**Background**

An integrator of inspection systems needs an industrial quadcopter with a gimbal camera. It adds its own sensor and software, and sells the set to crews who inspect roofs, masts and plant. The crews travel by car, change batteries on site and carry few tools. The maker is a small workshop for plastic and metal parts. It can't lay up laminates.

**Goals**

- 120 aircraft a year.
- Hover for 0.45 h without the sensor, on about 400 W, and land with some charge left. The crews' chargers are for 22.2 V packs.
- Carry a 0.5 kg sensor under the body, on four M3 screws in a 68 x 40 mm pattern, with 60 mm of height above the ground.
- All rotors together lift at least 1.8 times the full take-off weight.
- The camera is stabilised about three axes. It turns 85 degrees to each side, looks straight down and 40 degrees above level, and holds the horizon through 30 degrees of bank.
- Battery and propellers change by hand. No propeller fits the wrong motor, and a battery that isn't locked can be seen.

**Constraints**

- Aim for 3.0 kg without the sensor. With it, the operating class allows 4.0 kg.
- At most 1,050 mm across the blade tips. With the propellers off, it goes into a case of 520 x 520 x 220 mm inside.
- It works in showers and dust, with no lead outside.
- The drives can be cut by a switch on the aircraft and by radio, each without the flight controller.
- Works cost at most 2,900 euros with cells and electronics, and at most 3,000 euros of tooling for the whole aircraft.

# The design

**What 27 minutes and half a kilo ask for**

The aim is 3.0 kg, but adding up the pieces gives an estimate of about 3.25 kg, so I size for that: 31.8 N, or 36.7 N with the sensor.

Four 381 mm (15 inch) rotors sweep 0.456 m². The ideal hover power is 31.8^1.5 / √(2 x 1.225 x 0.456) = 170 W. I assume 0.65 for the blades, 0.7 for motor and controller, and 25 W for the electronics, which makes 399 W. With 13 inch propellers the same sum gives 456 W. With 17 inch ones and the same gap between discs, the span passes 1,050 mm. A 16 inch set would save some 23 W, but on longer arms, and their stiffness is already the tight point. So it is 15 inch, with the motors on a 572 mm diagonal and 23 mm between discs.

Hovering for 0.45 h at 400 W uses 180 Wh. Six 10 Ah cells hold 222 Wh at 22.2 V. 8 Ah cells (178 Wh) would save about 0.2 kg, but leave only some 15 Wh at landing.

**Fixed arms, and a pack that leaves from above**

Folding arms would add four hinges, each with play. Without propellers the fixed frame is 462 mm square and 196 mm high, so it goes into the case as it is.

A battery loaded from below would need the sensor taken off at every change. Loaded from above, it leaves the belly to the sensor and the boards. The price is a 77 x 156 mm opening through the middle of the hull, just where the arms' bending wants to cross.

**Shells that needn't be stiff**

Laminate is ruled out, and one injection mould for the hull would use up the tooling money. Hull, arms, legs, belly and battery housing are therefore sintered PA12, filled or painted where they show, mostly with 1.8 mm walls and with openings for the powder to leave.

Nylon alone is too soft. An arm's shell has a bending stiffness of about 8 N m². The 14 x 12 mm carbon tube bonded inside it has about 52 (60 GPa x 868 mm⁴). At 18.3 N of thrust and 200 mm of lever the tube sees 3,660 / 124 = 30 MPa and bends about 1 mm. Stiffness sets its size, not strength.

Each tube ends in a solid block of the hull. Two U-shaped frames of 4 mm 7075 plate carry the bending from side to side under the battery. If a whole arm's moment entered an upright at the tube's height, it would see 2,880 / 46.6 = 62 MPa.

The legs hold a 6 x 4 mm glass-fibre tube. Unlike carbon, glass lets the two link antennas in the rear legs radiate.

**Motors, with their controllers in the rotor wash**

At 6,000 rpm and 18.3 N a rotor needs 148 W ideal / 0.65 / 628 rad/s = 0.36 N m. A 380 rpm/V winding gives 0.025 N m per ampere, so that is about 14 A. The motor is rated at 0.36 N m and peaks at 0.5. It drives directly. Stator and magnet ring are bought, and base and bell are turned from 6061. The lower 684 bearing takes the 18.3 N pull along the shaft, a small load beside its radial static rating of about 220 N.

Controllers in the hull would mean three heavy phase leads through each arm, and their heat in the belly, beside the other boards. Instead each one sits under its motor, on a silicone pad against an aluminium pod floor. Ten watts cost 0.0012 / (3 x 0.000827) x 10 = 5 K across that pad.

The motor screws clamp through aluminium spacers and a seat plate, so that no nylon lies under their preload.

**Propellers that come off by hand, on one motor only**

Screwed propellers need a tool. Here a propeller stays clamped to an aluminium carrier. A tongue under the carrier takes the torque, and a grooved steel stem takes the thrust. A sprung cross pin with a 5 degree taper draws the stem down without play. Pressing its button 3.6 mm frees the stem, and a spring under it then lifts the propeller with about 5 N, so one that isn't locked can't sit in its slot.

Clockwise hubs have an 8 mm slot and a 5.5 mm bore, anticlockwise ones 9.5 and 5. The wide tongue misses the narrow slot, and the thick stem misses the small bore.

**A battery that shows when it isn't locked**

One acetal slide runs the length of the pack and catches the hull at both ends. Both catches are ramped, so the pack clicks in when pushed down. Two springs under it push with 2 x 0.95 N/mm x 21 mm = 40 N. Unlocked, they lift the 1.3 kg pack about 14 mm, where force and weight balance. That shows the fault and makes room for the fingers.

A foam seal closes the bay's rim. Water that enters at the latch runs down a shaft behind the seal and out through the floor.

**A camera on hollow shafts**

Three bought hollow-shaft motors carry the camera directly, so the leads pass through the axes. The links are slices of 3 mm aluminium angle, which need neither bending nor welding. If 50 g hung 10 mm off the roll axis, that would take 0.005 N m of the motor's 0.02. Dowel pins stop yaw and pitch before the leads wind up. The whole gimbal hangs on four silicone dampers, with two shoulder screws to catch it if a damper tears.

**Leads, and two ways to stop**

The arm's power plug measures 10.2 x 5.2 mm, 11.4 across its corners, and passes the tube's 12 mm bore with its pair. The arming switch and a contact in the radio lie in series in the gate circuit of the switch that feeds all four drives. Either one cuts them.

**Putting it together**

Frames, tubes and arms are bonded to the hull in a jig. In each motor the upper bearing goes in first. The shaft is pressed through it against a tube that stands in the empty lower seat, and the lower bearing follows. That way the press force never crosses the balls.

Then come controllers and legs, power board and tray, antenna tower, gimbal and belly. The battery is built on the bench, and hubs and propellers go on last. A controller pulls off its motor's three contacts without soldering, and the belly opens with eight screws.

**The brief, line by line**

- Hover 0.45 h on 400 W from a 22.2 V pack: 399 W by calculation, with 42 Wh left; to be tested. With the sensor, expect about 22 minutes. The crews' chargers suit the pack's voltage, but need an adapter lead that fits its plug and closes its enable contacts; that lead has still to be designed.
- Sensor: met, 0.5 kg on the 68 x 40 pattern, 67 mm above the ground.
- Lift: 73.2 / 36.7 = 2.0 times the full weight; to be tested on a thrust stand.
- Camera: met, 95 degrees to each side, 125 down, 45 up, 35 of roll each way. About 60 degrees to either side a front leg stands in the picture, and when it looks 40 degrees up, the rotors do.
- Changes by hand and visible battery: met. Propeller hands: met on site, by slot and stem; in the workshop only between propeller and carrier, by the screw holes. With one hole pattern for both hands, nothing but care would keep a new propeller off the wrong carrier. So the two holes lie 12.8 mm apart for clockwise and 11.4 for anticlockwise, in propeller, carrier and clamp plate. A hole of the wrong hand lies 0.7 mm off its thread, and one at the catalogue's 12 mm at least 0.3, where the screw has 0.1 mm of play. The propellers are drilled to order, at a price still to be asked. Still open: all bells and hub bases share one screw pattern, so a hub can be screwed to the wrong motor. They need a pattern for each hand too, and so do motors and arms, as any motor fits any arm.
- Mass: the 3.0 kg aim is missed by about 0.25 kg. With the sensor it is about 3.75 kg, inside the 4.0 kg limit; to be weighed. A question to the integrator: is 3.25 kg acceptable, or would 8 Ah cells be better, with about 3.05 kg but only some 15 Wh left at landing? That is under a tenth of their charge and rests on assumed efficiencies, so the hover test must come before the choice.
- Span: met, 953 mm. Case: met, 462 x 462 x 196 mm.
- No lead outside: missed at the gimbal, where thin leads cross the gap between hull and gimbal plate and run in short open loops from link to link; met elsewhere. Before release, a soft sleeve must enclose the leads in the gap and printed covers the loops, with a hollow in the belly's front to let the covers pass, as a bare lead has only 1.7 mm there; the covers' room in the rest of the camera's full swing, their load on the motors and the sleeve's stiffness beside the dampers' have to be worked out. The model has no sleeve, covers or hollow yet. Showers and dust: to be tested. The belly and the pods have open vents, so the power board and the speed controllers get a coat of varnish, with their contacts masked. The gimbal driver and the radio hang right over the belly's vents and need a coat their makers allow, or a baffle, which isn't drawn.
- Cutting the drives: met, by switch and by radio.
- Cost: not costed, so neither the 2,900 euros per aircraft nor the 3,000 of tooling is shown. Sintered shells, laser-cut sheet and bought tubes serve it. The rubber foot alone needs a mould. Parts, mould and bonding jig have to be quoted and the working hours added up, which must also show whether the workshop can build 120 a year.

Two weak spots remain. The arm lies 18 mm beside its motor's axis, and its twisting mode is estimated at 120 Hz, between the rotor's 100 Hz at full speed and the blades' 132 Hz in hover. The blades pass 120 Hz at 3,600 rpm, in every run-up and in descent. The first aircraft needs a run-up with an accelerometer on a pod; if it shakes there, the arm must get a tube so much stiffer in twist that the mode lies well above the blades' 142 Hz in hover with the sensor; a little stiffer would only move it into hover. The compass sits near the battery leads, and I expect 2 to 4 degrees of heading error until it is corrected by the measured current.

design.py (build123d, millimetres) builds the pieces and their assembly, and ends with product, the parts list, where each made piece names the folder of its shop programs. Its other words: bodies: what moves as one, the first standing still; joins: how the copies of a body hold; joints: a tree, each at 0 in the pose drawn; after: joints that move first; holds_by: the pair that keeps a setting, or hand, or load; stops: copies that meet at the end of a range; springs: their two ends; cables: drawn only; order: each copy with the way it comes from, and how far; show: about six seconds of the product at work; comes_out: pulls right out; yearly: how many are made in a year; spec: the ratings, loads, sizes and flows of such a product; drives: what moves each axis; tools: tool points with their payload; balances: it walks, flies, swims or balances. Part 1 of 4:

FILE: design.py
"""Industrial quadcopter with a three-axis gimbal camera. The nose points to -y, the aircraft's left to +x."""

import functools
import math

from build123d import *


# Layout
MOTOR_R = 286  # aircraft's centre to each motor axis
ARM_ANGLES = (-45, 225, 135, 45)  # front left, front right, rear right, rear left
HANDS = (1, -1, 1, -1)  # 1: clockwise rotor with a red hub; -1: anticlockwise with a black hub
BLADE_ANGLES = (42, -37, 47, -44)
WALL = 1.8
BOND = 0.1  # glue line of printed seats

# Hull: a faceted shell, given by its corners on the left side
HULL_Z, DECK_Z, HULL_EDGE_R = 103, 161, 3
CHINE_X, CHINE_Z, WAIST_Y = 66, 146, 74
FLOOR_X, DECK_X = 57, 46
DECK_FRONT, DECK_REAR = -80, 88
NOSE_CORNER, CHIN_CORNER = (50, -132, 151), (50, -104, HULL_Z)
TAIL_CORNER, HEEL_CORNER = (61, 110, 143), (54, 106, HULL_Z)
NOSE_TIP, CHIN_TIP, NOSE_R = (-142, 149), (-114, HULL_Z), 150  # (y, z) on the centre line
TAIL_TIP, HEEL_TIP, DECK_TIP, TAIL_R = (120, 143), (114, HULL_Z), (103, DECK_Z), 180
BAY_X, BAY_FRONT, BAY_REAR, BAY_R = 38.5, -74.5, 81.5, 4
BAY_Z = HULL_Z + WALL
NODE_Y, NODE_H = (14, 48), 26  # solid blocks that take the spars and the cross frames
FRAME_Y, FRAME_T, FRAME_X, FRAME_Z, FRAME_R, FRAME_TAPER = 44, 4, (40.5, 51), (90, 145), 2, 3
FLOOR_WAY_X, FLOOR_WAY_W, FLOOR_WAYS = 47, 10, ((-63.5, 11), (0, 28), (60, 16))  # (y, length): for plugs and leads, and to clear the powder
TAIL_VENT_AT, TAIL_VENT = (26, 102), (28, 6)
DRAIN_X, DRAIN = 28, (10, 2)  # at the bay's front, the low end in flight, ahead of the belly
HATCH_X, HATCH_REAR, HATCH_CORNER, HATCH_FRONT, HATCH_LEDGE = 43, -78, -103.5, -110.5, 8
HATCH_SCREWS = [(x, y) for x in (-39, 39) for y in (-98, -83)]
LEAD_HOLE_D = 8
PLUG_WAY_D = 13  # an arm's XT30 plug turns through it as it leaves the spar

# Arms and pods, in a frame on the motor axis with x outward
ARM_Z, ARM_OFFSET, ARM_WALL, ARM_FULL = 133, 18, 1.5, 2.7  # the arm meets its pod on a tangent
ARM_ROOT = [(-226, 48, 29, 45), (-218, 42.5, 26.5, 45), (-213, 38, 24, 45), (-207, 34.5, 21.8, 45), (-197, 33, 21, 45)]  # x, width, height, skew
ARM_TIP = (-24, 24, 16.5, 0)
ARM_END = (-1, 18, 13, 0)
ARM_ROOMS = ((-195, -116), (-110, -40))  # hollow lengths between the spar's seats
SPAR_D, SPAR_BORE, SPAR_FROM, SPAR_L = 14, 12, -239, 213
ROOT_SPIGOT_D, ROOT_SPIGOT_TO = 18, -200  # part of the hull; it holds the spar and stands in the arm
POD_D, POD_Z, POD_TOP, POD_EDGE_R, POD_SEAT = 57, 120, 144, 4, 4
POD_MOUTH_D, POD_RELIEF_D = 45, 11
POD_BOSS_R, POD_BOSS_ANGLE, BOSS_D = 20.5, 60, 8
SPACER_D, SPACER_BORE, SPACER_L = 6, 3.2, 5  # motor and leg screws clamp through these, metal on metal
SEAT_PLATE, SEAT_PLATE_T = 26, 2
POD_FLOOR_D, POD_FLOOR_T, SINK_D, AIR_HOLE_D = 48, 2, 33, 4
GAP_PAD_T, GAP_PAD_FITTED = 1.5, 1.2
ESC_D, ESC_HOLE_X, ESC_HOLE_D, PCB_T = 44, -0.6, 3, 1.6
ESC_TOP = POD_Z + POD_FLOOR_T + SPACER_L
ESC_Z = ESC_TOP - PCB_T
ESC_SUPPLY_PADS, ESC_SIGNAL_PAD = ((-14.5, 13), (-9.5, 17)), (-17, -11)  # plus, minus; throttle
SERVICE_LOOP = ((-8, 9), (9, 9), (9, -9), (-9, -9))  # with 60 mm of slack the controller pulls off the motor's plug and hangs out of its pod
SUPPLY_HOLE_D, PHASE_HOLE_D = 2.15, 2.8  # plated, for 16 AWG and for the phase sockets
PHASE_R, PHASE_PITCH = 19.3, 24.5  # radius and angle of the three phase contacts
PHASE_PLUG_W, PHASE_PLUG_H, PHASE_WAY_D = 6, 14, 4
BULLET_D, BULLET_PIN, BULLET_BODY_L, BULLET_TOP, BULLET_SOCKET_L = 2.6, (2, 6), 5.5, -2, 11  # 2 mm bullet contacts

# Legs
LEG_ROWS = [(POD_Z, 30, 23), (105, 25, 19), (90, 17.5, 14.5), (75, 12, 11), (60, 9.5, 9.5)]  # z, size along and across the arm
LEG_TIP_D, LEG_TIP_Z = 8.5, 2
LEG_TUBE_D, LEG_TUBE_BORE, LEG_TUBE_Z, LEG_TUBE_L = 6, 4, 6, 116
LEG_SPIGOT_D, LEG_SPIGOT_L = 10, 16
FOOT_D, FOOT_H = 11, 14
FOOT_BORE, FOOT_DRAIN_D, FOOT_BARB, FOOT_BARB_Z = 7.9, 2, 0.35, 7
AERIAL_D, AERIAL_L, AERIAL_Z = 3.8, 55, 20

# Motors, z from the pod's top
BELL_D, BELL_Z, MOTOR_H, BELL_TOP_T, BELL_EDGE = 55, 2.5, 27, 1.5, 0.8
BELL_LINE_Z, BELL_LINE_W, BELL_LINE_DEEP = 23, 0.6, 0.3
BELL_BORE, BELL_FLOOR, BELL_RELIEF = 51.5, 21, (13, 25)
WEB_ANGLE, WEB_SPAN = 115, 63  # a web left in the relief offsets the hub's button; each bell is then spin-balanced with its hub
BASE_D, BASE_T, BASE_BOSS_D, BASE_BOSS_H = 49, 2, 32, 5.5
BASE_VENT_R, BASE_VENT_D, BASE_VENTS = 20, 6, 6
MOTOR_PCD = 25
TUBE_D, TUBE_BORE, TUBE_H, TUBE_SHOULDER_D = 13, 7.8, 20.5, 16
STATOR_D, STATOR_Z, STATOR_H, STATOR_SLOTS, COIL_RISE = 46, 9.5, 6, 18, 3
RING_D, RING_T, RING_Z, RING_H, MAGNET_T, POLES = 52.5, 1, 8.5, 8, 1.9, 24
BEARING_684 = (4, 9, 4)  # bore, outside, width
SHAFT_D, COLLAR_D, COLLAR_T, HUB_PILOT_D, PILOT_H, SHAFT_END = 4, 7, 1, 6, 1, -2.4
SHIM_D, SHIM_T = 6, 0.5
CLIP_GROOVE_D, CLIP_D, CLIP_T, CLIP_GROOVE_W = 3.2, 7, 0.6, 0.7  # DIN 6799
PRESS, SLIDE, RETAINED, LEAD_IN = 0.03, 0.04, 0.02, 0.3  # retained: play for anaerobic retaining compound

# Quick-release hubs, z from the bell's top, x along the blades
HUB_FLANGE_D, HUB_FLANGE_T, HUB_D, HUB_FLATS, HUB_H = 25, 2.5, 20, 16, 12.5
HUB_SCREW_X, HUB_SCALLOP_D = (-8.5, 9.5), 6.2  # unequal, so that the button always lies opposite the bell's web
TONGUE_W, STEM_D = {1: 8, -1: 9.5}, {1: 5.5, -1: 5}  # by hand, and crossed: the wide tongue misses the red slot, the thick stem the black bore
TONGUE_H, TONGUE_PLAY, TONGUE_EDGE, HUB_SLOT_DEEP = 2.1, 0.05, 0.4, 2.3
CARRIER_T, WING_SPAN, WING_W, WING_R = 3, 35, 15, 4.5
PIN_Z, PIN_D, PIN_OFFSET = 6.8, 4, 1.1  # offset: of the pin's axis from the stem's side
WEDGE_D, WEDGE_ANGLE, WEDGE_L, WEDGE_RESERVE = 3.7, 5, 3, 1.2  # the pin's self-locking taper; it can follow wear by its reserve
STEM_GROOVE_R, STEM_GROOVE_ANGLE = 2.3, 40  # the taper bears on the groove's lower flank, this far below the level
PIN_WAIST_D, PIN_WAIST_L, PIN_FLANK, PIN_TRAVEL, PIN_STOP_D = 2, 1.6, 1.4, 3.6, 5
BUTTON_D, BUTTON_T, BUTTON_Y, DIMPLE_D = 8, 3, 16, 3
HUB_SPRING = dict(wire=0.6, outer=6.4, active_coils=3.25, free_length=10.4, fitted_length=BUTTON_Y - HUB_FLATS / 2)
LIFT_SPRING = dict(wire=0.45, outer=4.6, active_coils=3, free_length=5.9, fitted_length=2.9)  # lifts a propeller that isn't locked out of its slot
NIB_L = 1.2  # carries that spring
CLAMP_D, CLAMP_T, CLAMP_EDGE = 19, 1.5, 0.2

# Propellers, 15 x 5.5 inch in woven carbon, sold balanced: root with a 4 mm bore and two holes drilled to order
ROOT_D, ROOT_T, ROOT_BORE = 19, 4, 4
ROOT_SCREW_X = {1: 6.4, -1: 5.7}  # by hand, and neither at the catalogue's 6: a propeller can't be screwed to the wrong carrier
BLADE = [  # radius, leading and trailing edge from the blade's axis, their heights, edge thickness, crown
    (5, 6.5, 6.5, 1.8, 1.8, 2.9, 0.5),
    (13, 6.8, 6.8, 1.8, 1.8, 2.8, 0.6),
    (21, 7.5, 8, 2.3, 1, 2.1, 1.3),
    (30, 9, 14, 3, -2.3, 1.1, 2.2),
    (40, 10.8, 20, 3.6, -5.3, 0.6, 2.6),
    (51, 12, 23.5, 4, -6.5, 0.4, 2.6),
    (64, 12.6, 24.7, 4.1, -6.6, 0.4, 2.4),
    (81, 13, 23.4, 4, -5.6, 0.4, 2.2),
    (100, 13.3, 20.6, 3.7, -3.8, 0.4, 1.9),
    (120, 13.2, 17.5, 3.3, -2.4, 0.4, 1.7),
    (140, 12.6, 14, 2.9, -1.3, 0.4, 1.5),
    (158, 11.6, 10.7, 2.6, -0.5, 0.4, 1.3),
    (172, 10.6, 8.2, 2.4, 0, 0.4, 1.1),
    (181, 9.4, 6.6, 2.3, 0.3, 0.4, 1),
    (187, 7, 5.5, 2, 0.5, 0.4, 0.8),
    (190.5, 2.4, 4.6, 1.5, 0.7, 0.4, 0.5),
]
AEROFOIL = ((0, 0), (0.1, 0.65), (0.3, 1), (0.55, 0.8), (0.8, 0.4), (1, 0))  # share of the chord, share of the crown

# Belly
BELLY_Z, BELLY_FRONT, BELLY_REAR, BELLY_TOP_X, BELLY_LOW_X, BELLY_EDGE_R = 67, -72, 93, 56, 51, 4
GASKET_T, GASKET_FITTED, GASKET_W = 1.5, 1, 4
BELLY_SCREWS = [(x, y) for x in (-42.5, 42.5) for y in (-52.5, -21, 21, 76)]
PILLAR_D, PILLAR_BORE, PILLAR_FLOOR = 8.5, 5.6, 4
VENT_SIZE, VENT_PITCH, VENT_COUNT, VENT_Y = (44, 2), 5, 5, (-45, 62)
OUTLET_VENT_X, OUTLET_VENT_Z, OUTLET_VENT_L = 34, 89, 24  # warm air leaves high in the rear wall, under the tail
PAYLOAD_PATTERN = (68, 40)  # 4 x M3 round the centre of mass
ARMING_X, ARMING_Z, ARMING_D = 11, 91, 12  # the arming switch on the left, the power switch on the right

# Battery, drawn latched: the ejector springs hold it up against its two catches
CASE_PLAY, CASE_WALL, CASE_TOP, OVERTRAVEL = 0.5, 1.5, 163, 0.4
CASE_X, CASE_FRONT, CASE_REAR, CASE_Z = BAY_X - CASE_PLAY, BAY_FRONT + CASE_PLAY, BAY_REAR - CASE_PLAY, BAY_Z + OVERTRAVEL
CASE_FLOOR, RIM_Z = CASE_Z + CASE_WALL, CASE_TOP + CASE_WALL
FLANGE_W, GUIDE_PLAY, GUIDE_W, GUIDE_PITCH = 4, 0.2, 4, (48, 120)  # ribs locate the case in the bay
CELL_SIZE, CELL_Y, CELLS = (11.6, 130, 54), 13.5, 6  # the case leaves them 5 % to swell
PAD_T, TOP_PAD, TOP_PAD_X, END_PAD, RIB_Z, RIB_PITCH = 1, (22, 100, 4), 16, (60, 12, 3), 164.4, 40
CELL_FRONT = CELL_Y - CELL_SIZE[1] / 2
BMS_Y, BMS_Z, BMS_SIZE, BMS_SPREADER_T, TAB_Z = CELL_FRONT - END_PAD[2] - PCB_T / 2, 120, (72, 34), 3, (7, 27)
PLUG_Y, PLUG_SIZE, PLUG_PIN_X, PLUG_PIN_D, PLUG_PIN_H, DATA_PITCH = -63, (34, 10, 14), 11, 4.5, 8, 3
MAIN_PAD_X = 5  # plus and minus end side by side on the management board, which keeps their field from the compass
EAR_X, EAR_W, EAR_H, PLUG_FLOAT = 22.5, 9, 8, 0.6  # the socket is screwed to the hull by its ears; the plug floats on two shoulder screws
SHOULDER_D, SHOULDER_HEAD, SHOULDER_THREAD_L, PLUG_SHOULDER_L = 4, (7, 3), 7, 6  # shoulder screws M3
EJECTOR = dict(wire=0.9, outer=10, active_coils=8, free_length=33, fitted_length=12)  # two of them part the connector and pop the pack up 14 mm, for the fingers to get under its cover
EJECTOR_Y, EJECTOR_GRIP = 33, 0.4  # grip: each spring's end coil is opened this much by its nib
COVER_Z, COVER_X, COVER_FRONT, COVER_CORNER, COVER_REAR, SKIRT_TOP = 161.6, 44, -80, 90, 103, 165.5
SEAL_T, SEAL_W, SEAL_INSET = 3, 3, 0.2  # under the case's flange, round the bay's rim only
ROOF_Z, ROOF_X, ROOF_FRONT = 174, 33, -45
HUMP_Z, HUMP_X, HUMP_FOOT, HUMP_FRONT, HUMP_CORNER, HUMP_REAR = 182, 43, 48, 67, 80, 98
GRIP_AT, GRIP_R, GRIP_DEEP = (73, 173), 7.5, 2.5  # (y, z) of the finger dimple in each side of the hump
CAP_Z, CAP_T, CAP_FLOOR, CAP_RIM, CAP_SCREW_AT = 179.5, 3, 1.2, 2, (24, 79)
KNOB_D, KNOB_H, KNOB_Y, PEG, PEG_W, PEG_DEEP = 12, 3, 80, 4, 6, 3.5
LATCH_X, LATCH_FRONT, LATCH_REAR, LATCH_Z, LATCH_TRAVEL, LATCH_PLAY, LATCH_GAP = 12.5, 76, 90, 174, 4, 0.3, 0.5
LATCH_SPRING = dict(wire=0.4, outer=4.5, active_coils=8, free_length=16, fitted_length=11)
LATCH_SPRING_X, LATCH_WALL_Y = 8, LATCH_REAR + LATCH_TRAVEL
SLIDE_T, SLIDE_Z, TANG_Y, TANG_Z = 5, (162.8, 171), 86, 176  # the slide runs the pack's length, with a bolt in front and a hook behind
HOOK_Z, CATCH_Z, CATCH_Y, BARB, BARB_LAND = 152, 157, 86, 2.4, 1
BARB_LEAD = 0.5  # lead-in at the foot of each barb's ramp, and on its top edge, which draws a lifted slide down under the catch
CHIMNEY_Y = 98  # the hook hangs in a shaft behind the seal, which drains the latch through the floor
WIPER_T, WIPER_W, WIPER_SQUEEZE = 3, 2, 0.5

# Antenna tower
TOWER_Y, TOWER_D, TOWER_TOP, RADOME_D, RADOME_H, RADOME_EDGE_R = -111, 45, 182, 47, 14, 1.5
SPIGOT_TOP, TOWER_FLOOR_T, TOWER_LIP_H, TOWER_SCREW_R, TOWER_SCREW_ANGLE = 161.5, 2, 3, 11, 45
CLIP_TONGUE, RADOME_BARB, RADOME_BARB_Z = (10, 1.1, 11.7), 0.6, 9.4  # width, thickness, height of the radome's three catches, ramped so that it pulls off at about 50 N
RECEIVER_D, RECEIVER_Z, RECEIVER_SCREW_R, PATCH = 39, 179, 16.5, (25, 25, 4)

# Boards in the belly
POWER_SIZE, POWER_Y, POWER_Z = (70, 126), -5, 87.4
POWER_TOP = POWER_Z + PCB_T
POWER_SCREWS = [(x, y) for x in (-29, 29) for y in (-52, 52)]
SOCKET_SCREWS = [(x, PLUG_Y) for x in (-EAR_X, EAR_X)]
OUTLET_X, OUTLET_Y, OUTLET_GAP, OUTLET_HOLE_D = 21, 7, 5, 1.9  # solder tails of the four arm sockets
XT30, XT30_SOCKET_L, XT30_NOSE, XT30_PLUG_L = (10.2, 5.2), 9, 6, 12  # width and height; lengths
TAIL_HOLE_D = 3.7  # for the battery socket's solder tails
OUTLETS = {"gimbal": (-31.5, -33), "controller": (-31.5, 31), "radio": (31.5, 33), "switches": (0, 54.5)}  # side-entry sockets at the board's edges
STANDOFF_L, STANDOFF_THREAD_L, SHEET_T = 6, 4.5, 1.5
TRAY_SIZE, TRAY_Y, TRAY_WINDOW = (70, 128), 6, (18, 18)
STACK, STACK_SIZE, STACK_Y = 30.5, 36, (-32, 8, 48)  # the 30.5 mm M3 board pattern: gimbal driver, flight controller, radio
CLINCH_D, CLINCH_L, GROMMET_D, GROMMET_LIP = 4.2, 5, 6, 1.2
TRAY_Z = POWER_Z - STANDOFF_L - SHEET_T
STACK_Z = TRAY_Z + SHEET_T - CLINCH_L

# Gimbal
YAW_Y, YAW_DRAWN = -98, -45
YAW_RANGE, ROLL_RANGE, PITCH_RANGE = 95, 35, (-125, 45)
STOP_D, YAW_STOP, PITCH_STOP, STOP_SLOT_W = 2, (15.7, 18), (12.3, 16), 3  # dowel pins, each (radius, length), that keep the leads from being wound up
STOP_BORE = STOP_D + RETAINED
PLATE_Z, PLATE_SIZE, PLATE_Y = 95.5, (70, 34), -94
DAMPERS = [(x, y) for x in (-28, 28) for y in (-101, -85)]
DAMPER_D, DAMPER_NECK_D, DAMPER_LIP_D, DAMPER_LIP_T = 9, 5, 7, 1.2
TETHERS, TETHER_L, TETHER_HOLE_D = [(x, -106) for x in (-17, 17)], 10, 6  # shoulder screws that stand free in the plate, and catch it if a damper tears
YAW_MOTOR, SMALL_MOTOR = (28, 13), (22, 13)  # diameter, length
STATOR_PCD, ROTOR_PCD, HOLLOW_D, GIMBAL_THREAD_L = 14, 10, 4, 3  # 3 x M2 on each face
LINK_T, LINK_W, LINK_DROP, LINK_REACH, LINK_END_D = 3, 14, 21.5, 20, 22  # both links come from 3 mm aluminium angle
CHEEK_X, ARM_BACK, ARM_W, ARM_BOSS_D = -20, 19.5, 9, 17  # the roll arm passes the camera on its right; the head's overhang offsets most of the motor's weight
NECK_R = 3.5
LINER_BORE, LEAD_DROP, YAW_LEAD_AT = 3, 7, (8.5, -6.5)  # where the leads pass the links and the plate
HEAD_D, HEAD_FROM, HEAD_STEP, HEAD_END_D, HEAD_TO, HEAD_EDGE_R = 26, -5.5, 12, 23, 18, 0.8
LENS_X, BARREL_D, BARREL_L, BARREL_EDGE_R, WINDOW_D, WINDOW_T = 7, 20, 14, 1.5, 14, 1
SENSOR, LENS_D, LENS_L, GLASS_D = 14, 12, 10, 9  # M12 x 0.5 lens
HEAD_BULKHEAD, HEAD_ROOM_D, SIDE_CAP_D, SIDE_CAP_T = 2, 15, 20.4, 1.5
YAW_LINK_Z = PLATE_Z - YAW_MOTOR[1]
PITCH_Z = YAW_LINK_Z - LINK_DROP
PITCH_AHEAD = ARM_BACK + SMALL_MOTOR[1] + LINK_T - LINK_REACH
CHEEK_INSIDE = CHEEK_X + LINK_T
PITCH_FACE = CHEEK_INSIDE + SMALL_MOTOR[1]

# Fasteners: every machine screw is set with medium-strength thread locker
CLEAR = {2: 2.4, 2.2: 2.6, 2.5: 2.9, 3: 3.4}
INSERT_L, INSERT_HOLE_L, LONG_INSERT_L, LONG_HOLE_L, PILOT_D, PILOT_L = 4, 5.5, 5.7, 7.5, 1.75, 7
HEADS = {"cap": {3: (5.5, 3)}, "button": {2.5: (4.7, 1.4), 3: (5.7, 1.65)}, "pan": {2: (4, 1.6), 2.2: (4.2, 1.83)}}  # diameter, height

UP = (Align.CENTER, Align.CENTER, Align.MIN)
DOWN = (Align.CENTER, Align.CENTER, Align.MAX)
ARM_PLACES = [Rot(0, 0, a) * Pos(MOTOR_R, 0, 0) for a in ARM_ANGLES]


def ring_of(radius, count, start=0):
    return [(radius * math.cos(a), radius * math.sin(a)) for a in (math.radians(start + 360 * k / count) for k in range(count))]


def both_sides(x, *rest):
    return [(-x, *rest), (x, *rest)]


def at_height(points, z):
    return [(x, y, z) for x, y in points]


PHASE_PLACES = [(PHASE_R * math.cos(a), PHASE_R * math.sin(a)) for a in (math.radians(k * PHASE_PITCH) for k in (1, 0, -1))]


def turned(profile):
    """The half section (radius, z) of a round piece."""
    with BuildSketch(Plane.XZ) as section:
        Polygon(*profile, align=None)
    return section.sketch


def plan(z, half, front, rear, radius):
    with BuildSketch(Plane.XY.offset(z)) as outline:
        with Locations((0, (front + rear) / 2)):
            RectangleRounded(2 * half, rear - front, radius)
    return outline.sketch


def bowed_plan(z, half, front, corner, rear, radius):
    """An outline with one straight and one bowed end."""
    with BuildSketch(Plane.XY.offset(z)) as outline:
        with BuildLine():
            Polyline((-half, corner), (-half, front), (half, front), (half, corner))
            ThreePointArc((half, corner), (0, rear), (-half, corner))
        make_face()
        fillet(outline.vertices(), radius)
    return outline.sketch


# ---------------------------------------------------------------- airframe


def facet(corners, inset):
    """The plane through three corners of the hull, facing out, moved in by inset."""
    a, b, c = map(Vector, corners)
    normal = (b - a).cross(c - a).normalized()
    normal *= math.copysign(1, normal.dot(a - Vector(0, 0, ARM_Z)))
    return Plane(a - normal * inset, z_dir=normal)


def bow(upper, lower, radius):
    """The axis of a slanted cylinder that forms an end of the hull through two points on the centre line."""
    a, b = Vector(0, *upper), Vector(0, *lower)
    along = (a - b).normalized()
    inward = Vector(0, along.Z, -along.Y) * math.copysign(1, -a.Y)
    return Plane(a + inward * radius, x_dir=inward, z_dir=along)


NOSE_DECK = [*both_sides(DECK_X, DECK_FRONT, DECK_Z), NOSE_CORNER]


@functools.cache
def hull_core():
    """The hull's facets, one edge radius inside the skin."""
    fore, aft = (CHINE_X, -WAIST_Y, CHINE_Z), (CHINE_X, WAIST_Y, CHINE_Z)
    sides = [
        (fore, aft, (DECK_X, 0, DECK_Z)),
        (fore, aft, (FLOOR_X, 0, HULL_Z)),
        (fore, NOSE_CORNER, (DECK_X, DECK_FRONT, DECK_Z)),
        (fore, NOSE_CORNER, CHIN_CORNER),
        (aft, TAIL_CORNER, (DECK_X, DECK_REAR, DECK_Z)),
        (aft, TAIL_CORNER, HEEL_CORNER),
    ]
    with BuildPart() as core:
        with Locations((0, 0, (HULL_Z + DECK_Z) / 2)):
            Box(3 * CHINE_X, 3 * TAIL_TIP[0], DECK_Z - HULL_Z - 2 * HULL_EDGE_R)
        for corners in [NOSE_DECK, *sides, *([(-x, y, z) for x, y, z in side] for side in sides)]:
            split(bisect_by=facet(corners, HULL_EDGE_R), keep=Keep.BOTTOM)
        for upper, lower, radius in ((NOSE_TIP, CHIN_TIP, NOSE_R), (TAIL_TIP, HEEL_TIP, TAIL_R), (DECK_TIP, TAIL_TIP, TAIL_R)):
            with BuildSketch(bow(upper, lower, radius)):
                Circle(radius - HULL_EDGE_R)
                Rectangle(MOTOR_R, 2 * (radius - HULL_EDGE_R), align=(Align.MIN, Align.CENTER))
            extrude(amount=MOTOR_R, both=True, mode=Mode.INTERSECT)
    return core.part


@functools.cache
def hull_skin(depth=0):
    return offset(hull_core().solid(), HULL_EDGE_R - depth, kind=Kind.ARC, mode=Mode.PRIVATE)


def spar_plane(place, hand, x):
    return Plane(place * Plane((x, hand * ARM_OFFSET, ARM_Z), z_dir=(1, 0, 0)).location)


def frame_outline(play=0):
    """Across the aircraft, with y as the height: a bar under the bay, and an upright on each side of it."""
    inner, outer, low, under, top = FRAME_X[0] - play, FRAME_X[1] + play, FRAME_Z[0], HULL_Z - BOND, FRAME_Z[1] + play
    side = [(outer, low), (outer, HULL_Z), (outer - FRAME_TAPER, top), (inner, top), (inner, under)]
    with BuildSketch() as outline:
        Polygon(*side, *[(-x, y) for x, y in reversed(side)], align=None)
        fillet([v for v in outline.vertices() if abs(v.Y - HULL_Z) > BOND / 2], FRAME_R)
    return outline.sketch


def make_cross_frame():
    outline = frame_outline()
    with BuildPart() as frame:
        extrude(outline, amount=FRAME_T, dir=(0, 0, 1))
    return frame.part


def hatch_outline(z, play=0):
    return bowed_plan(z, HATCH_X + play, HATCH_REAR + play, HATCH_CORNER - play, HATCH_FRONT - play, 4 + play)


def hull_webs():
    """All that stays solid inside the skin."""
    side, wall_x, deep = CHINE_X - BAY_X, (CHINE_X + BAY_X) / 2, 2 * (ARM_Z - HULL_Z)
    with BuildPart() as webs:
        with Locations((0, 0, ARM_Z)):
            with GridLocations(2 * wall_x, sum(NODE_Y), 2, 2):
                Box(side, NODE_Y[1] - NODE_Y[0], NODE_H)
            with GridLocations(2 * wall_x, 2 * FRAME_Y, 2, 2):
                Box(side, WALL, deep)  # bulkhead up to the deck
                Box(side, 2 * (NODE_Y[1] - FRAME_Y), deep / 2, align=DOWN)  # sleeve round the frame's upright
        for place, hand in zip(ARM_PLACES, HANDS):  # the leads turn from the spar's end into the room between the blocks
            mouth = spar_plane(place, hand, SPAR_FROM)
            with Locations(mouth):
                Cylinder(SPAR_BORE / 2, NODE_Y[1] / 2, align=DOWN, mode=Mode.SUBTRACT)
            with Locations(Plane(mouth.origin, z_dir=(0, mouth.origin.Y, 0))):
                Cylinder(PLUG_WAY_D / 2, NODE_Y[0], align=DOWN, mode=Mode.SUBTRACT)
        extrude(plan(HULL_Z, BAY_X + WALL, BAY_FRONT - WALL, BAY_REAR + WALL, BAY_R + WALL), amount=DECK_Z - HULL_Z)
        with Locations((0, BAY_FRONT, DECK_Z)):  # front catch
            Box(4 * SLIDE_T, 2 * (BARB + 2 * WALL), DECK_Z - HOOK_Z + 2 * WALL, align=DOWN)
        with Locations((0, BAY_REAR, HULL_Z)):  # chimney, with the rear catch at its top
            Box(SLIDE_T + 4 * WALL, CHIMNEY_Y + WALL - BAY_REAR, DECK_Z - HULL_Z, align=(Align.CENTER, Align.MIN, Align.MIN))
        with Locations(*at_height(BELLY_SCREWS, HULL_Z)):
            Cylinder(PILLAR_D / 2, INSERT_HOLE_L + WALL, align=UP)
        with Locations(*both_sides(HATCH_X, (HATCH_REAR + HATCH_CORNER) / 2, HULL_Z)):  # ledges for the hatch
            Box(2 * HATCH_LEDGE, HATCH_REAR - HATCH_CORNER + 2 * HATCH_LEDGE, 2 * WALL, align=UP)
        with Locations(*at_height(HATCH_SCREWS, BAY_Z)):
            Cylinder(BOSS_D / 2 - 0.2, INSERT_HOLE_L + WALL, align=UP)
    return webs.part


def make_hull():
    skin, room = hull_skin(), hull_skin(WALL) - hull_webs()
    slot, hatch = frame_outline(2 * BOND), hatch_outline(HULL_Z, 2 * BOND)
    way, pot, pot_z = SLIDE_T / 2 + 1, EJECTOR["outer"] / 2 + LATCH_PLAY, CASE_Z - EJECTOR["fitted_length"]
    nib = (EJECTOR["outer"] + EJECTOR_GRIP) / 2 - EJECTOR["wire"]
    with BuildPart() as hull:
        add(skin)
        add(room, mode=Mode.SUBTRACT)
        extrude(plan(BAY_Z, BAY_X, BAY_FRONT, BAY_REAR, BAY_R), amount=DECK_Z, mode=Mode.SUBTRACT)
        for place, hand in zip(ARM_PLACES, HANDS):
            with Locations(spar_plane(place, hand, ROOT_SPIGOT_TO)):
                Cylinder(ROOT_SPIGOT_D / 2, NODE_H, align=DOWN)
                Cylinder(SPAR_D / 2 + BOND, ROOT_SPIGOT_TO - SPAR_FROM, align=DOWN, mode=Mode.SUBTRACT)
        for y in (-FRAME_Y, FRAME_Y):
            extrude(Plane.XZ.offset(y) * slot, amount=FRAME_T / 2 + 2 * BOND, both=True, mode=Mode.SUBTRACT)
        # spigot for the antenna tower
        with BuildPart(mode=Mode.ADD):
            with Locations((0, TOWER_Y, SPIGOT_TOP)):
                Cylinder(TOWER_D / 2 - WALL - 2 * BOND, RADOME_H + WALL, align=DOWN)
            split(bisect_by=facet(NOSE_DECK, WALL / 2), keep=Keep.TOP)
        with Locations((0, TOWER_Y, SPIGOT_TOP)):
            Cylinder(LEAD_HOLE_D / 2, RADOME_H, align=DOWN, mode=Mode.SUBTRACT)
            with PolarLocations(TOWER_SCREW_R, 3, TOWER_SCREW_ANGLE):
                Cylinder(3.5 / 2, RADOME_H, align=DOWN, mode=Mode.SUBTRACT)
        # notch for the battery's bolt; chimney for its hook, with a floor that falls to the drain
        with BuildSketch(Plane.YZ):
            with Locations((BAY_FRONT, CATCH_Z)):
                Rectangle(BARB + 1, CATCH_Z - HOOK_Z + 1, align=(Align.MAX, Align.MAX))
            inside, drain = BAY_REAR + WALL, BELLY_REAR + 1
            Polygon((CHIMNEY_Y, HULL_Z), (CHIMNEY_Y, DECK_Z), (CATCH_Y, DECK_Z), (CATCH_Y, CATCH_Z), (inside, CATCH_Z), (inside, BAY_Z + drain - inside), (drain, BAY_Z), (drain, HULL_Z), align=None)
        extrude(amount=way, both=True, mode=Mode.SUBTRACT)
        # pots for the ejector springs, each with a nib that holds its spring
        with Locations((0, 0, pot_z)), GridLocations(0, 2 * EJECTOR_Y, 1, 2):
            with Locations((0, 0, -WALL)):
                Cylinder(pot + WALL, HULL_Z - pot_z + WALL, align=UP)
            Cylinder(pot, CASE_Z - pot_z, align=UP, mode=Mode.SUBTRACT)
            Cylinder(nib, EJECTOR["wire"], align=UP)
            with Locations((0, 0, EJECTOR["wire"])):
                Cone(nib, nib - EJECTOR_GRIP, EJECTOR["wire"], align=UP)
        # floor: posts for the power board and the battery socket, inserts, hatch, ways and drains
        for posts, z in ((POWER_SCREWS, POWER_TOP), (SOCKET_SCREWS, POWER_TOP + EAR_H)):
            with Locations(*at_height(posts, z)):
                Cylinder(PILLAR_D / 2, HULL_Z - z, align=UP)
                Cylinder(4 / 2, INSERT_HOLE_L, align=UP, mode=Mode.SUBTRACT)
        extrude(hatch, amount=WALL, dir=(0, 0, 1), mode=Mode.SUBTRACT)
        with Locations(*at_height(BELLY_SCREWS, HULL_Z), *at_height(HATCH_SCREWS, BAY_Z)):
            Cylinder(3.5 / 2, INSERT_HOLE_L, align=UP, mode=Mode.SUBTRACT)
        with BuildSketch(Plane.XY.offset(HULL_Z)):
            for y, length in FLOOR_WAYS:
                with Locations(*both_sides(FLOOR_WAY_X, y)):
                    RectangleRounded(FLOOR_WAY_W, length, 3)
            with Locations(*both_sides(*TAIL_VENT_AT)):
                SlotOverall(*TAIL_VENT)
            with Locations(*both_sides(DRAIN_X, BAY_FRONT + DRAIN[1] / 2 + BOND)):
                SlotOverall(*DRAIN)
            with Locations((0, PLUG_Y)):
                RectangleRounded(PLUG_SIZE[0] + 1, PLUG_SIZE[1] + 1, 1)
        extrude(amount=WALL, mode=Mode.SUBTRACT)
    return hull.part


def make_nose_hatch():
    """Lies flush in the floor and carries the gimbal, whose dampers are pulled through it on the bench."""
    outline = hatch_outline(HULL_Z)
    with BuildPart() as hatch:
        extrude(outline, amount=WALL, dir=(0, 0, 1))
        with Locations(*at_height(TETHERS, HULL_Z)):
            Cylinder(SHOULDER_HEAD[0] / 2 - BOND, LONG_HOLE_L + 1, align=UP)
            Cylinder(4 / 2, LONG_HOLE_L, align=UP, mode=Mode.SUBTRACT)
        with BuildSketch(Plane.XY.offset(HULL_Z)):
            with Locations(*DAMPERS, (0, YAW_Y)):
                Circle(DAMPER_NECK_D / 2)
            with Locations(*HATCH_SCREWS):
                Circle(CLEAR[2.5] / 2)
        extrude(amount=WALL, mode=Mode.SUBTRACT)
    return hatch.part


def arm_section(x, width, height, skew, wall=0):
    """A full oval across the arm; at the root it is turned to lie along the hull's side."""
    a, b = (width / 2 - wall) / math.cos(math.radians(skew)), height / 2 - wall
    across = Vector(0, 1, 0).rotate(Axis.Z, skew)
    with BuildSketch(Plane((x, ARM_OFFSET, ARM_Z), x_dir=across, z_dir=across.cross(Vector(0, 0, 1)))) as section:
        with BuildLine():
            half = [Vector(a * c, b * s) * (abs(c) ** ARM_FULL + abs(s) ** ARM_FULL) ** (-1 / ARM_FULL) for c, s in ring_of(1, 16, -90)[:9]]
            for side in (1, -1):
                Spline(*[p * side for p in half], tangents=[(side, 0), (-side, 0)])
        make_face()
    return section.sketch


def arm_row(x):
    share = (x - ARM_ROOT[-1][0]) / (ARM_TIP[0] - ARM_ROOT[-1][0])
    return [a + (b - a) * share for a, b in zip(ARM_ROOT[-1], ARM_TIP)]


def phase_slot(play=0):
    """The outline of the motor's plug."""
    with BuildSketch() as slot:
        with BuildLine(mode=Mode.PRIVATE) as path:
            CenterArc((0, 0), PHASE_R, -PHASE_PITCH, 2 * PHASE_PITCH)
        SlotArc(path.edge(), PHASE_PLUG_W + 2 * play)
    return slot.sketch


@functools.cache
def make_arm_cw():
    hull = ARM_PLACES[0].inverse() * hull_skin()
    seat_z, window = POD_TOP - POD_SEAT, phase_slot(0.5)
    with BuildPart() as pod:
        with Locations((0, 0, POD_Z)):
            Cylinder(POD_D / 2, POD_TOP - POD_Z, align=UP)
        fillet(pod.edges().group_by(Axis.Z)[0], POD_EDGE_R)
        fillet(pod.edges().group_by(Axis.Z)[-1], POD_EDGE_R / 2)
    with BuildPart() as arm:
        loft([arm_section(*row) for row in ARM_ROOT])
        add(hull, mode=Mode.SUBTRACT)
        loft([arm_section(*row) for row in (ARM_ROOT[-1], ARM_TIP, ARM_END)], ruled=True)
        add(pod.part)
        for ends in ARM_ROOMS:
            loft([arm_section(*arm_row(x), ARM_WALL) for x in ends], mode=Mode.SUBTRACT)
        ledge, inside = POD_Z + POD_FLOOR_T + 2 * BOND, POD_D / 2 - WALL
        room = [(0, POD_Z), (POD_FLOOR_D / 2 + 0.2, POD_Z), (POD_FLOOR_D / 2 + 0.2, ledge), (POD_MOUTH_D / 2, ledge), (POD_MOUTH_D / 2, ledge + WALL), (inside, ledge + 2 * WALL), (inside, seat_z), (0, seat_z)]
        revolve(turned(room), Axis.Z, mode=Mode.SUBTRACT)
        with BuildSketch(spar_plane(Pos(), 1, SPAR_FROM + SPAR_L)):
            Circle(SPAR_D / 2 + BOND)
        extrude(amount=-SPAR_L, mode=Mode.SUBTRACT)
        with BuildSketch(spar_plane(Pos(), 1, SPAR_FROM + SPAR_L)):
            Circle(SPAR_BORE / 2)
        extrude(amount=ARM_OFFSET, mode=Mode.SUBTRACT)
        with Locations(spar_plane(Pos(), 1, ROOT_SPIGOT_TO + 2 * BOND)):
            Cylinder(ROOT_SPIGOT_D / 2 + 2 * BOND, NODE_H, align=DOWN, mode=Mode.SUBTRACT)
        # bosses for the pod's floor; the speed controller lies against their rims
        with Locations((0, 0, ESC_TOP)), PolarLocations(POD_BOSS_R, 3, POD_BOSS_ANGLE):
            Cylinder(BOSS_D / 2, seat_z - ESC_TOP, align=UP)
            Box(inside - POD_BOSS_R + WALL / 2, BOSS_D - WALL, seat_z - ESC_TOP, align=(Align.MIN, Align.CENTER, Align.MIN))
            Cylinder(4 / 2, LONG_HOLE_L, align=UP, mode=Mode.SUBTRACT)
            Cylinder(SPACER_D / 2 + 3 * BOND, SPACER_L, align=DOWN, mode=Mode.SUBTRACT)
        with BuildSketch(Plane.XY.offset(seat_z)):
            Circle(POD_RELIEF_D / 2)
            with PolarLocations(MOTOR_PCD / 2, 4, 45):
                Circle(SPACER_D / 2 + BOND)
            with Locations(*ring_of(BASE_VENT_R, 3)[1:]):  # air drawn past the controller
                Circle(BASE_VENT_D / 2)
            add(window)
        extrude(amount=POD_SEAT, mode=Mode.SUBTRACT)
    return arm.part


def make_arm_ccw():
    source = make_arm_cw()
    with BuildPart() as arm:
        add(mirror(source, Plane.XZ, mode=Mode.PRIVATE))
    return arm.part


def make_seat_plate():
    """Bonded under the motor's seat. With the four spacers it takes the screws' clamp off the nylon."""
    with BuildPart() as plate:
        with BuildSketch():
            RectangleRounded(SEAT_PLATE, SEAT_PLATE, 4)
            Circle(POD_RELIEF_D / 2, mode=Mode.SUBTRACT)
            with PolarLocations(MOTOR_PCD / 2, 4, 45):
                Circle(CLEAR[3] / 2, mode=Mode.SUBTRACT)
        extrude(amount=SEAT_PLATE_T)
    return plate.part


def pod_floor_profile():
    """z from the pod's underside. The outside from the spigot's end up, and the bore from the top down."""
    spigot, rim, top, c = LEG_SPIGOT_D / 2, POD_FLOOR_D / 2, ESC_Z - GAP_PAD_FITTED - POD_Z, LEAD_IN
    seat, shoulder = (LEG_TUBE_D + BOND) / 2, LEG_TUBE_Z + LEG_TUBE_L - POD_Z
    outside = [(spigot - c, -LEG_SPIGOT_L), (spigot, c - LEG_SPIGOT_L), (spigot, -1), (spigot + 1, 0), (rim - c, 0), (rim, c), (rim, POD_FLOOR_T), (SINK_D / 2, POD_FLOOR_T), (SINK_D / 2, top - c), (SINK_D / 2 - c, top)]
    bore = [(LEG_TUBE_BORE / 2, top), (LEG_TUBE_BORE / 2, shoulder), (seat, shoulder), (seat, -LEG_SPIGOT_L)]
    return outside, bore


def make_pod_floor():
    """Closes the pod, gives the speed controller's heat to the rotor's wash, and is the leg's root."""
    outside, bore = pod_floor_profile()
    with BuildPart() as floor:
        revolve(turned(outside + bore), Axis.Z)
        with BuildSketch():
            with PolarLocations(POD_BOSS_R, 3, POD_BOSS_ANGLE):
                Circle(CLEAR[3] / 2)
            with PolarLocations(POD_BOSS_R, 3):  # drains and air inlets
                Circle(AIR_HOLE_D / 2)
        extrude(amount=POD_FLOOR_T, mode=Mode.SUBTRACT)
    return floor.part


def make_gap_pad():
    """Heat-conducting silicone between the speed controller and the pod's floor, drawn unsqueezed."""
    with BuildPart() as pad:
        with BuildSketch():
            Circle(SINK_D / 2)
            Circle(LEG_TUBE_D / 2, mode=Mode.SUBTRACT)
        extrude(amount=GAP_PAD_T)
    return pad.part


def leg_section(z, along, across):
    with BuildSketch(Plane.XY.offset(z)) as section:
        Ellipse(along / 2, across / 2)
    return section.sketch


def make_leg():
    """Bonded over its tube and over the spigot of the pod's floor."""
    knee_z, knee_d, _ = LEG_ROWS[-1]
    barb = [(LEG_TIP_D / 2, FOOT_BARB_Z - 2), (LEG_TIP_D / 2 + FOOT_BARB, FOOT_BARB_Z), (LEG_TIP_D / 2, FOOT_BARB_Z + FOOT_BARB)]
    socket, tube, drain, floor = LEG_SPIGOT_D / 2 + BOND, LEG_TUBE_D / 2 + BOND, LEG_TUBE_BORE / 2, POD_Z - LEG_SPIGOT_L - 0.5
    bore = [(0, 0), (drain, 0), (drain, LEG_TUBE_Z), (tube, LEG_TUBE_Z), (tube, floor), (socket, floor), (socket, POD_Z - 1.2), (socket + 1.2, POD_Z), (0, POD_Z)]
    with BuildPart() as leg:
        loft([leg_section(*row) for row in LEG_ROWS])
        revolve(turned([(0, LEG_TIP_Z), (LEG_TIP_D / 2 - 0.5, LEG_TIP_Z), (LEG_TIP_D / 2, LEG_TIP_Z + 0.5), *barb, (LEG_TIP_D / 2, FOOT_H), (knee_d / 2, knee_z), (0, knee_z)]), Axis.Z)
        revolve(turned(bore), Axis.Z, mode=Mode.SUBTRACT)
    return leg.part


def make_foot():
    with BuildPart() as foot:
        Cylinder(FOOT_D / 2, FOOT_H, align=UP)
        fillet(foot.edges().group_by(Axis.Z)[0], 2.5)
        chamfer(foot.edges().group_by(Axis.Z)[-1], 0.5)
        with Locations((0, 0, LEG_TIP_Z)):
            Cylinder(FOOT_BORE / 2, FOOT_H, align=UP, mode=Mode.SUBTRACT)  # stretched over the leg and its barb
        Hole(FOOT_DRAIN_D / 2)
    return foot.part


def belly_body(inset=0):
    with BuildPart(mode=Mode.PRIVATE) as body:
        ends = (BELLY_FRONT + inset, BELLY_REAR - inset, BELLY_EDGE_R + 1 - inset)
        loft([plan(BELLY_Z + inset, BELLY_LOW_X - inset * 0.8, *ends), plan(HULL_Z - GASKET_FITTED - inset, BELLY_TOP_X - inset * 1.2, *ends)])
        fillet(body.edges().group_by(Axis.Z)[0], BELLY_EDGE_R - inset)
    return body.part


def make_belly():
    outside, room = belly_body(), belly_body(WALL)
    with BuildPart() as belly:
        add(outside)
        add(room, mode=Mode.SUBTRACT)
        extrude(plan(HULL_Z, BELLY_TOP_X - GASKET_W, BELLY_FRONT + GASKET_W - 1, BELLY_REAR - GASKET_W, 2), amount=-2 * WALL, mode=Mode.SUBTRACT)
        with Locations(*at_height(BELLY_SCREWS, BELLY_Z + WALL / 2)):
            Cylinder(PILLAR_D / 2, HULL_Z - BELLY_Z - WALL / 2, align=UP)
        with Locations(*at_height(BELLY_SCREWS, HULL_Z)):
            Cylinder(CLEAR[2.5] / 2, PILLAR_FLOOR, align=DOWN, mode=Mode.SUBTRACT)
        with Locations(*at_height(BELLY_SCREWS, HULL_Z - PILLAR_FLOOR)):
            Cylinder(PILLAR_BORE / 2, HULL_Z - BELLY_Z, align=DOWN, mode=Mode.SUBTRACT)
        with BuildSketch(Plane.XY.offset(BELLY_Z)):
            with Locations(*[(0, y) for y in VENT_Y]), GridLocations(0, VENT_PITCH, 1, VENT_COUNT):
                SlotOverall(*VENT_SIZE)
        extrude(amount=WALL, mode=Mode.SUBTRACT)
        with BuildSketch(Plane.XZ.offset(-BELLY_REAR)):
            with Locations(*both_sides(OUTLET_VENT_X, OUTLET_VENT_Z)), GridLocations(0, VENT_PITCH, 1, 3):
                SlotOverall(OUTLET_VENT_L, VENT_SIZE[1])
        extrude(amount=WALL, mode=Mode.SUBTRACT)
        with Locations((0, 0, BELLY_Z)), GridLocations(*PAYLOAD_PATTERN, 2, 2):
            Cylinder(PILLAR_D / 2, INSERT_HOLE_L + 1, align=UP)
            Cylinder(4 / 2, INSERT_HOLE_L, align=UP, mode=Mode.SUBTRACT)
        with Locations(ARMING_PLACE, POWER_SWITCH_PLACE):
            Cylinder(ARMING_D / 2 + BOND, 2 * WALL, align=DOWN, mode=Mode.SUBTRACT)
    return belly.part


def make_belly_gasket():
    """Closed-cell foam against rain that runs down the hull, drawn unsqueezed. The belly is vented below and behind."""
    with BuildPart() as gasket:
        extrude(plan(0, BELLY_TOP_X - 1, BELLY_FRONT, BELLY_REAR, BELLY_EDGE_R + 1), amount=GASKET_T)
        extrude(plan(0, BELLY_TOP_X - GASKET_W, BELLY_FRONT + GASKET_W - 1, BELLY_REAR - GASKET_W + 1, 2), amount=GASKET_T, mode=Mode.SUBTRACT)
    return gasket.part

def make_antenna_tower():
    inside = TOWER_D / 2 - WALL
    lip = RADOME_D / 2 - WALL - BOND
    low = HULL_Z + 40
    width, thick, height = CLIP_TONGUE
    barb, crest, top = TOWER_TOP + RADOME_BARB_Z, RADOME_BARB + BOND, TOWER_TOP + height
    with BuildPart() as tongue:
        section = [(lip - thick, TOWER_TOP), (lip, TOWER_TOP), (lip, barb), (lip + crest, barb + crest), (lip + crest, barb + 1), (lip - BOND, top), (lip - thick, top)]
        revolve(turned(section), Axis.Z, math.degrees(width / lip))
    with BuildPart() as tower:
        floor = SPIGOT_TOP + TOWER_FLOOR_T
        section = [(inside, low), (TOWER_D / 2, low), (TOWER_D / 2, TOWER_TOP), (lip, TOWER_TOP), (lip, TOWER_TOP + TOWER_LIP_H), (inside - 0.4, TOWER_TOP + TOWER_LIP_H), (inside - 0.4, floor)]
        revolve(turned([*section, (LEAD_HOLE_D / 2, floor), (LEAD_HOLE_D / 2, SPIGOT_TOP), (inside, SPIGOT_TOP)]), Axis.Z)
        split(bisect_by=Plane(Pos(0, -TOWER_Y) * facet(NOSE_DECK, -2 * BOND).location), keep=Keep.TOP)
        with Locations((0, 0, SPIGOT_TOP)), PolarLocations(TOWER_SCREW_R, 3, TOWER_SCREW_ANGLE):
            Cylinder(CLEAR[2.5] / 2, TOWER_FLOOR_T, align=UP, mode=Mode.SUBTRACT)
        with Locations((0, 0, RECEIVER_Z)), PolarLocations(RECEIVER_SCREW_R, 4):
            Cylinder(2.6, RECEIVER_Z - floor, align=DOWN)
            Box(inside - RECEIVER_SCREW_R, WALL, RECEIVER_Z - floor, align=(Align.MIN, Align.CENTER, Align.MAX))
            Cylinder(PILOT_D / 2, PILOT_L, align=DOWN, mode=Mode.SUBTRACT)
        with PolarLocations(0, 3):
            add(tongue.part)
    return tower.part


def make_radome():
    with BuildPart() as radome:
        Cylinder(RADOME_D / 2, RADOME_H, align=UP)
        fillet(radome.edges().group_by(Axis.Z)[-1], RADOME_EDGE_R)
        chamfer(radome.edges().group_by(Axis.Z)[0], 0.6)
        r, groove, top = RADOME_D / 2 - WALL, RADOME_BARB + BOND, RADOME_H - WALL
        room = [(0, 0), (r + LEAD_IN, 0), (r, LEAD_IN), (r, RADOME_BARB_Z), (r + groove, RADOME_BARB_Z + groove), (r + groove, top - groove), (r, top), (0, top)]
        revolve(turned(room), Axis.Z, mode=Mode.SUBTRACT)
    return radome.part


def make_tray():
    with BuildPart() as tray:
        with BuildSketch():
            with Locations((0, TRAY_Y)):
                RectangleRounded(*TRAY_SIZE, 6)
            with Locations(*POWER_SCREWS):
                Circle(CLEAR[3] / 2, mode=Mode.SUBTRACT)
            with Locations(*[(0, y) for y in STACK_Y]):
                RectangleRounded(*TRAY_WINDOW, 3, mode=Mode.SUBTRACT)
                with GridLocations(STACK, STACK, 2, 2):
                    Circle(CLINCH_D / 2, mode=Mode.SUBTRACT)
        extrude(amount=SHEET_T)
    return tray.part


def make_power_board():
    with BuildPart() as board:
        with BuildSketch():
            with Locations((0, POWER_Y)):
                RectangleRounded(*POWER_SIZE, 4)
            with Locations(*POWER_SCREWS, *SOCKET_SCREWS):
                Circle(3.2 / 2, mode=Mode.SUBTRACT)
            with Locations(*both_sides(PLUG_PIN_X, PLUG_Y)):
                Circle(TAIL_HOLE_D / 2, mode=Mode.SUBTRACT)
            with GridLocations(2 * OUTLET_X, 2 * OUTLET_Y, 2, 2), GridLocations(0, OUTLET_GAP, 1, 2):
                Circle(OUTLET_HOLE_D / 2, mode=Mode.SUBTRACT)
        extrude(amount=PCB_T)
    return board.part


def make_speed_controller():
    """Its notches clear the spacers, so that the leg's screws don't clamp it."""
    notch = SPACER_D + 4 * BOND
    with BuildPart() as board:
        with BuildSketch():
            Circle(ESC_D / 2)
            with Locations((ESC_HOLE_X, 0)):  # for the antenna's lead
                Circle(ESC_HOLE_D / 2, mode=Mode.SUBTRACT)
            with PolarLocations(POD_BOSS_R + notch / 2, 3, POD_BOSS_ANGLE):
                SlotCenterToCenter(notch, notch, mode=Mode.SUBTRACT)
            for pads, d in ((ESC_SUPPLY_PADS, SUPPLY_HOLE_D), (PHASE_PLACES, PHASE_HOLE_D)):
                with Locations(*pads):
                    Circle(d / 2, mode=Mode.SUBTRACT)
        extrude(amount=PCB_T)
    return board.part


# ---------------------------------------------------------------- battery


def case_plan(z, grow=0):
    return plan(z, CASE_X + grow, CASE_FRONT - grow, CASE_REAR + grow, BAY_R - CASE_PLAY + grow)


PLUG_EAR_Z = CASE_Z + PLUG_SIZE[2] - PLUG_SHOULDER_L


def make_battery_case():
    middle, height = (CASE_FRONT + CASE_REAR) / 2, (CASE_Z + DECK_Z) / 2
    sides = [Plane((s * CASE_X, middle, height), x_dir=(0, 1, 0), z_dir=(s, 0, 0)) for s in (-1, 1)]
    ends = [Plane((0, y, height), x_dir=(1, 0, 0), z_dir=(0, y, 0)) for y in (CASE_FRONT, CASE_REAR)]
    with BuildPart() as case:
        extrude(case_plan(CASE_Z), amount=CASE_TOP - CASE_Z)
        chamfer(case.edges().group_by(Axis.Z)[0], 0.8)
        extrude(case_plan(CASE_TOP, FLANGE_W), amount=CASE_WALL)
        for walls, pitch in zip((ends, sides), GUIDE_PITCH):
            with BuildSketch(*walls), GridLocations(pitch, 0, 2, 1):
                Rectangle(GUIDE_W, DECK_Z - CASE_Z - 4)
            extrude(amount=CASE_PLAY - GUIDE_PLAY, taper=70)
        extrude(case_plan(CASE_FLOOR, -CASE_WALL), amount=CASE_TOP, mode=Mode.SUBTRACT)
        with Locations(*at_height(SOCKET_SCREWS, PLUG_EAR_Z)):  # seats of the floating plug
            Cylinder(BOSS_D / 2, PLUG_EAR_Z - CASE_FLOOR, align=DOWN)
            Cylinder(4 / 2, PLUG_EAR_Z - CASE_Z, align=DOWN, mode=Mode.SUBTRACT)
        with Locations((0, PLUG_Y, CASE_Z)):
            Box(PLUG_SIZE[0] + 2 * (PLUG_FLOAT + BOND), PLUG_SIZE[1] + 2 * (PLUG_FLOAT + BOND), CASE_WALL, align=UP, mode=Mode.SUBTRACT)
        with Locations(*both_sides(CASE_X - CASE_WALL - 2, BMS_Y, CASE_FLOOR)):  # guides for the management board
            Box(4, PCB_T + 2 * WALL, CASE_TOP - CASE_FLOOR, align=UP)
        with Locations((0, BMS_Y, BMS_Z)):
            Box(BMS_SIZE[0] + 0.4, PCB_T + 2 * BOND, CASE_TOP, align=UP, mode=Mode.SUBTRACT)
        with Locations((0, CELL_FRONT - CASE_PLAY, CASE_FLOOR)):  # the cells stand against this rib
            Box(2 * (CASE_X - CASE_WALL), CASE_WALL, BMS_Z - CASE_FLOOR, align=(Align.CENTER, Align.MAX, Align.MIN))
        with Locations((0, CASE_FRONT, HOOK_Z)):  # sill and window for the bolt
            Box(2 * SLIDE_T, CASE_WALL + LATCH_TRAVEL, 2 * CASE_WALL, align=(Align.CENTER, Align.MIN, Align.MAX))
            Box(SLIDE_T + 2 * LATCH_PLAY, CASE_WALL, CATCH_Z - HOOK_Z + LATCH_PLAY, align=(Align.CENTER, Align.MIN, Align.MIN), mode=Mode.SUBTRACT)
    return case.part


def cap_outline(z, play=0):
    rim = CAP_RIM + play
    return bowed_plan(z, HUMP_X - rim, HUMP_FRONT + rim + 1, HUMP_CORNER - rim / 2, HUMP_REAR - rim, 3)


def make_bay_seal():
    """Closed-cell foam between the case's flange and the deck, drawn unsqueezed."""
    with BuildPart() as seal:
        extrude(case_plan(0, FLANGE_W - SEAL_INSET), amount=SEAL_T)
        extrude(case_plan(0, FLANGE_W - SEAL_INSET - SEAL_W), amount=SEAL_T, mode=Mode.SUBTRACT)
    return seal.part


WIPER_Y, WIPER_SIZE = CASE_REAR - CASE_WALL, (SLIDE_T + 2 * (WIPER_W - WIPER_SQUEEZE), SLIDE_Z[1] - RIM_Z + WIPER_W - WIPER_SQUEEZE)


def make_latch_wiper():
    """Foam that straddles the slide and keeps the latch's rain from the cells, drawn unsqueezed."""
    width, height = WIPER_SIZE
    with BuildPart() as wiper:
        with BuildSketch():
            Rectangle(width, height, align=(Align.CENTER, Align.MIN))
            Rectangle(width - 2 * WIPER_W, height - WIPER_W, align=(Align.CENTER, Align.MIN), mode=Mode.SUBTRACT)
        extrude(amount=WIPER_T)
    return wiper.part
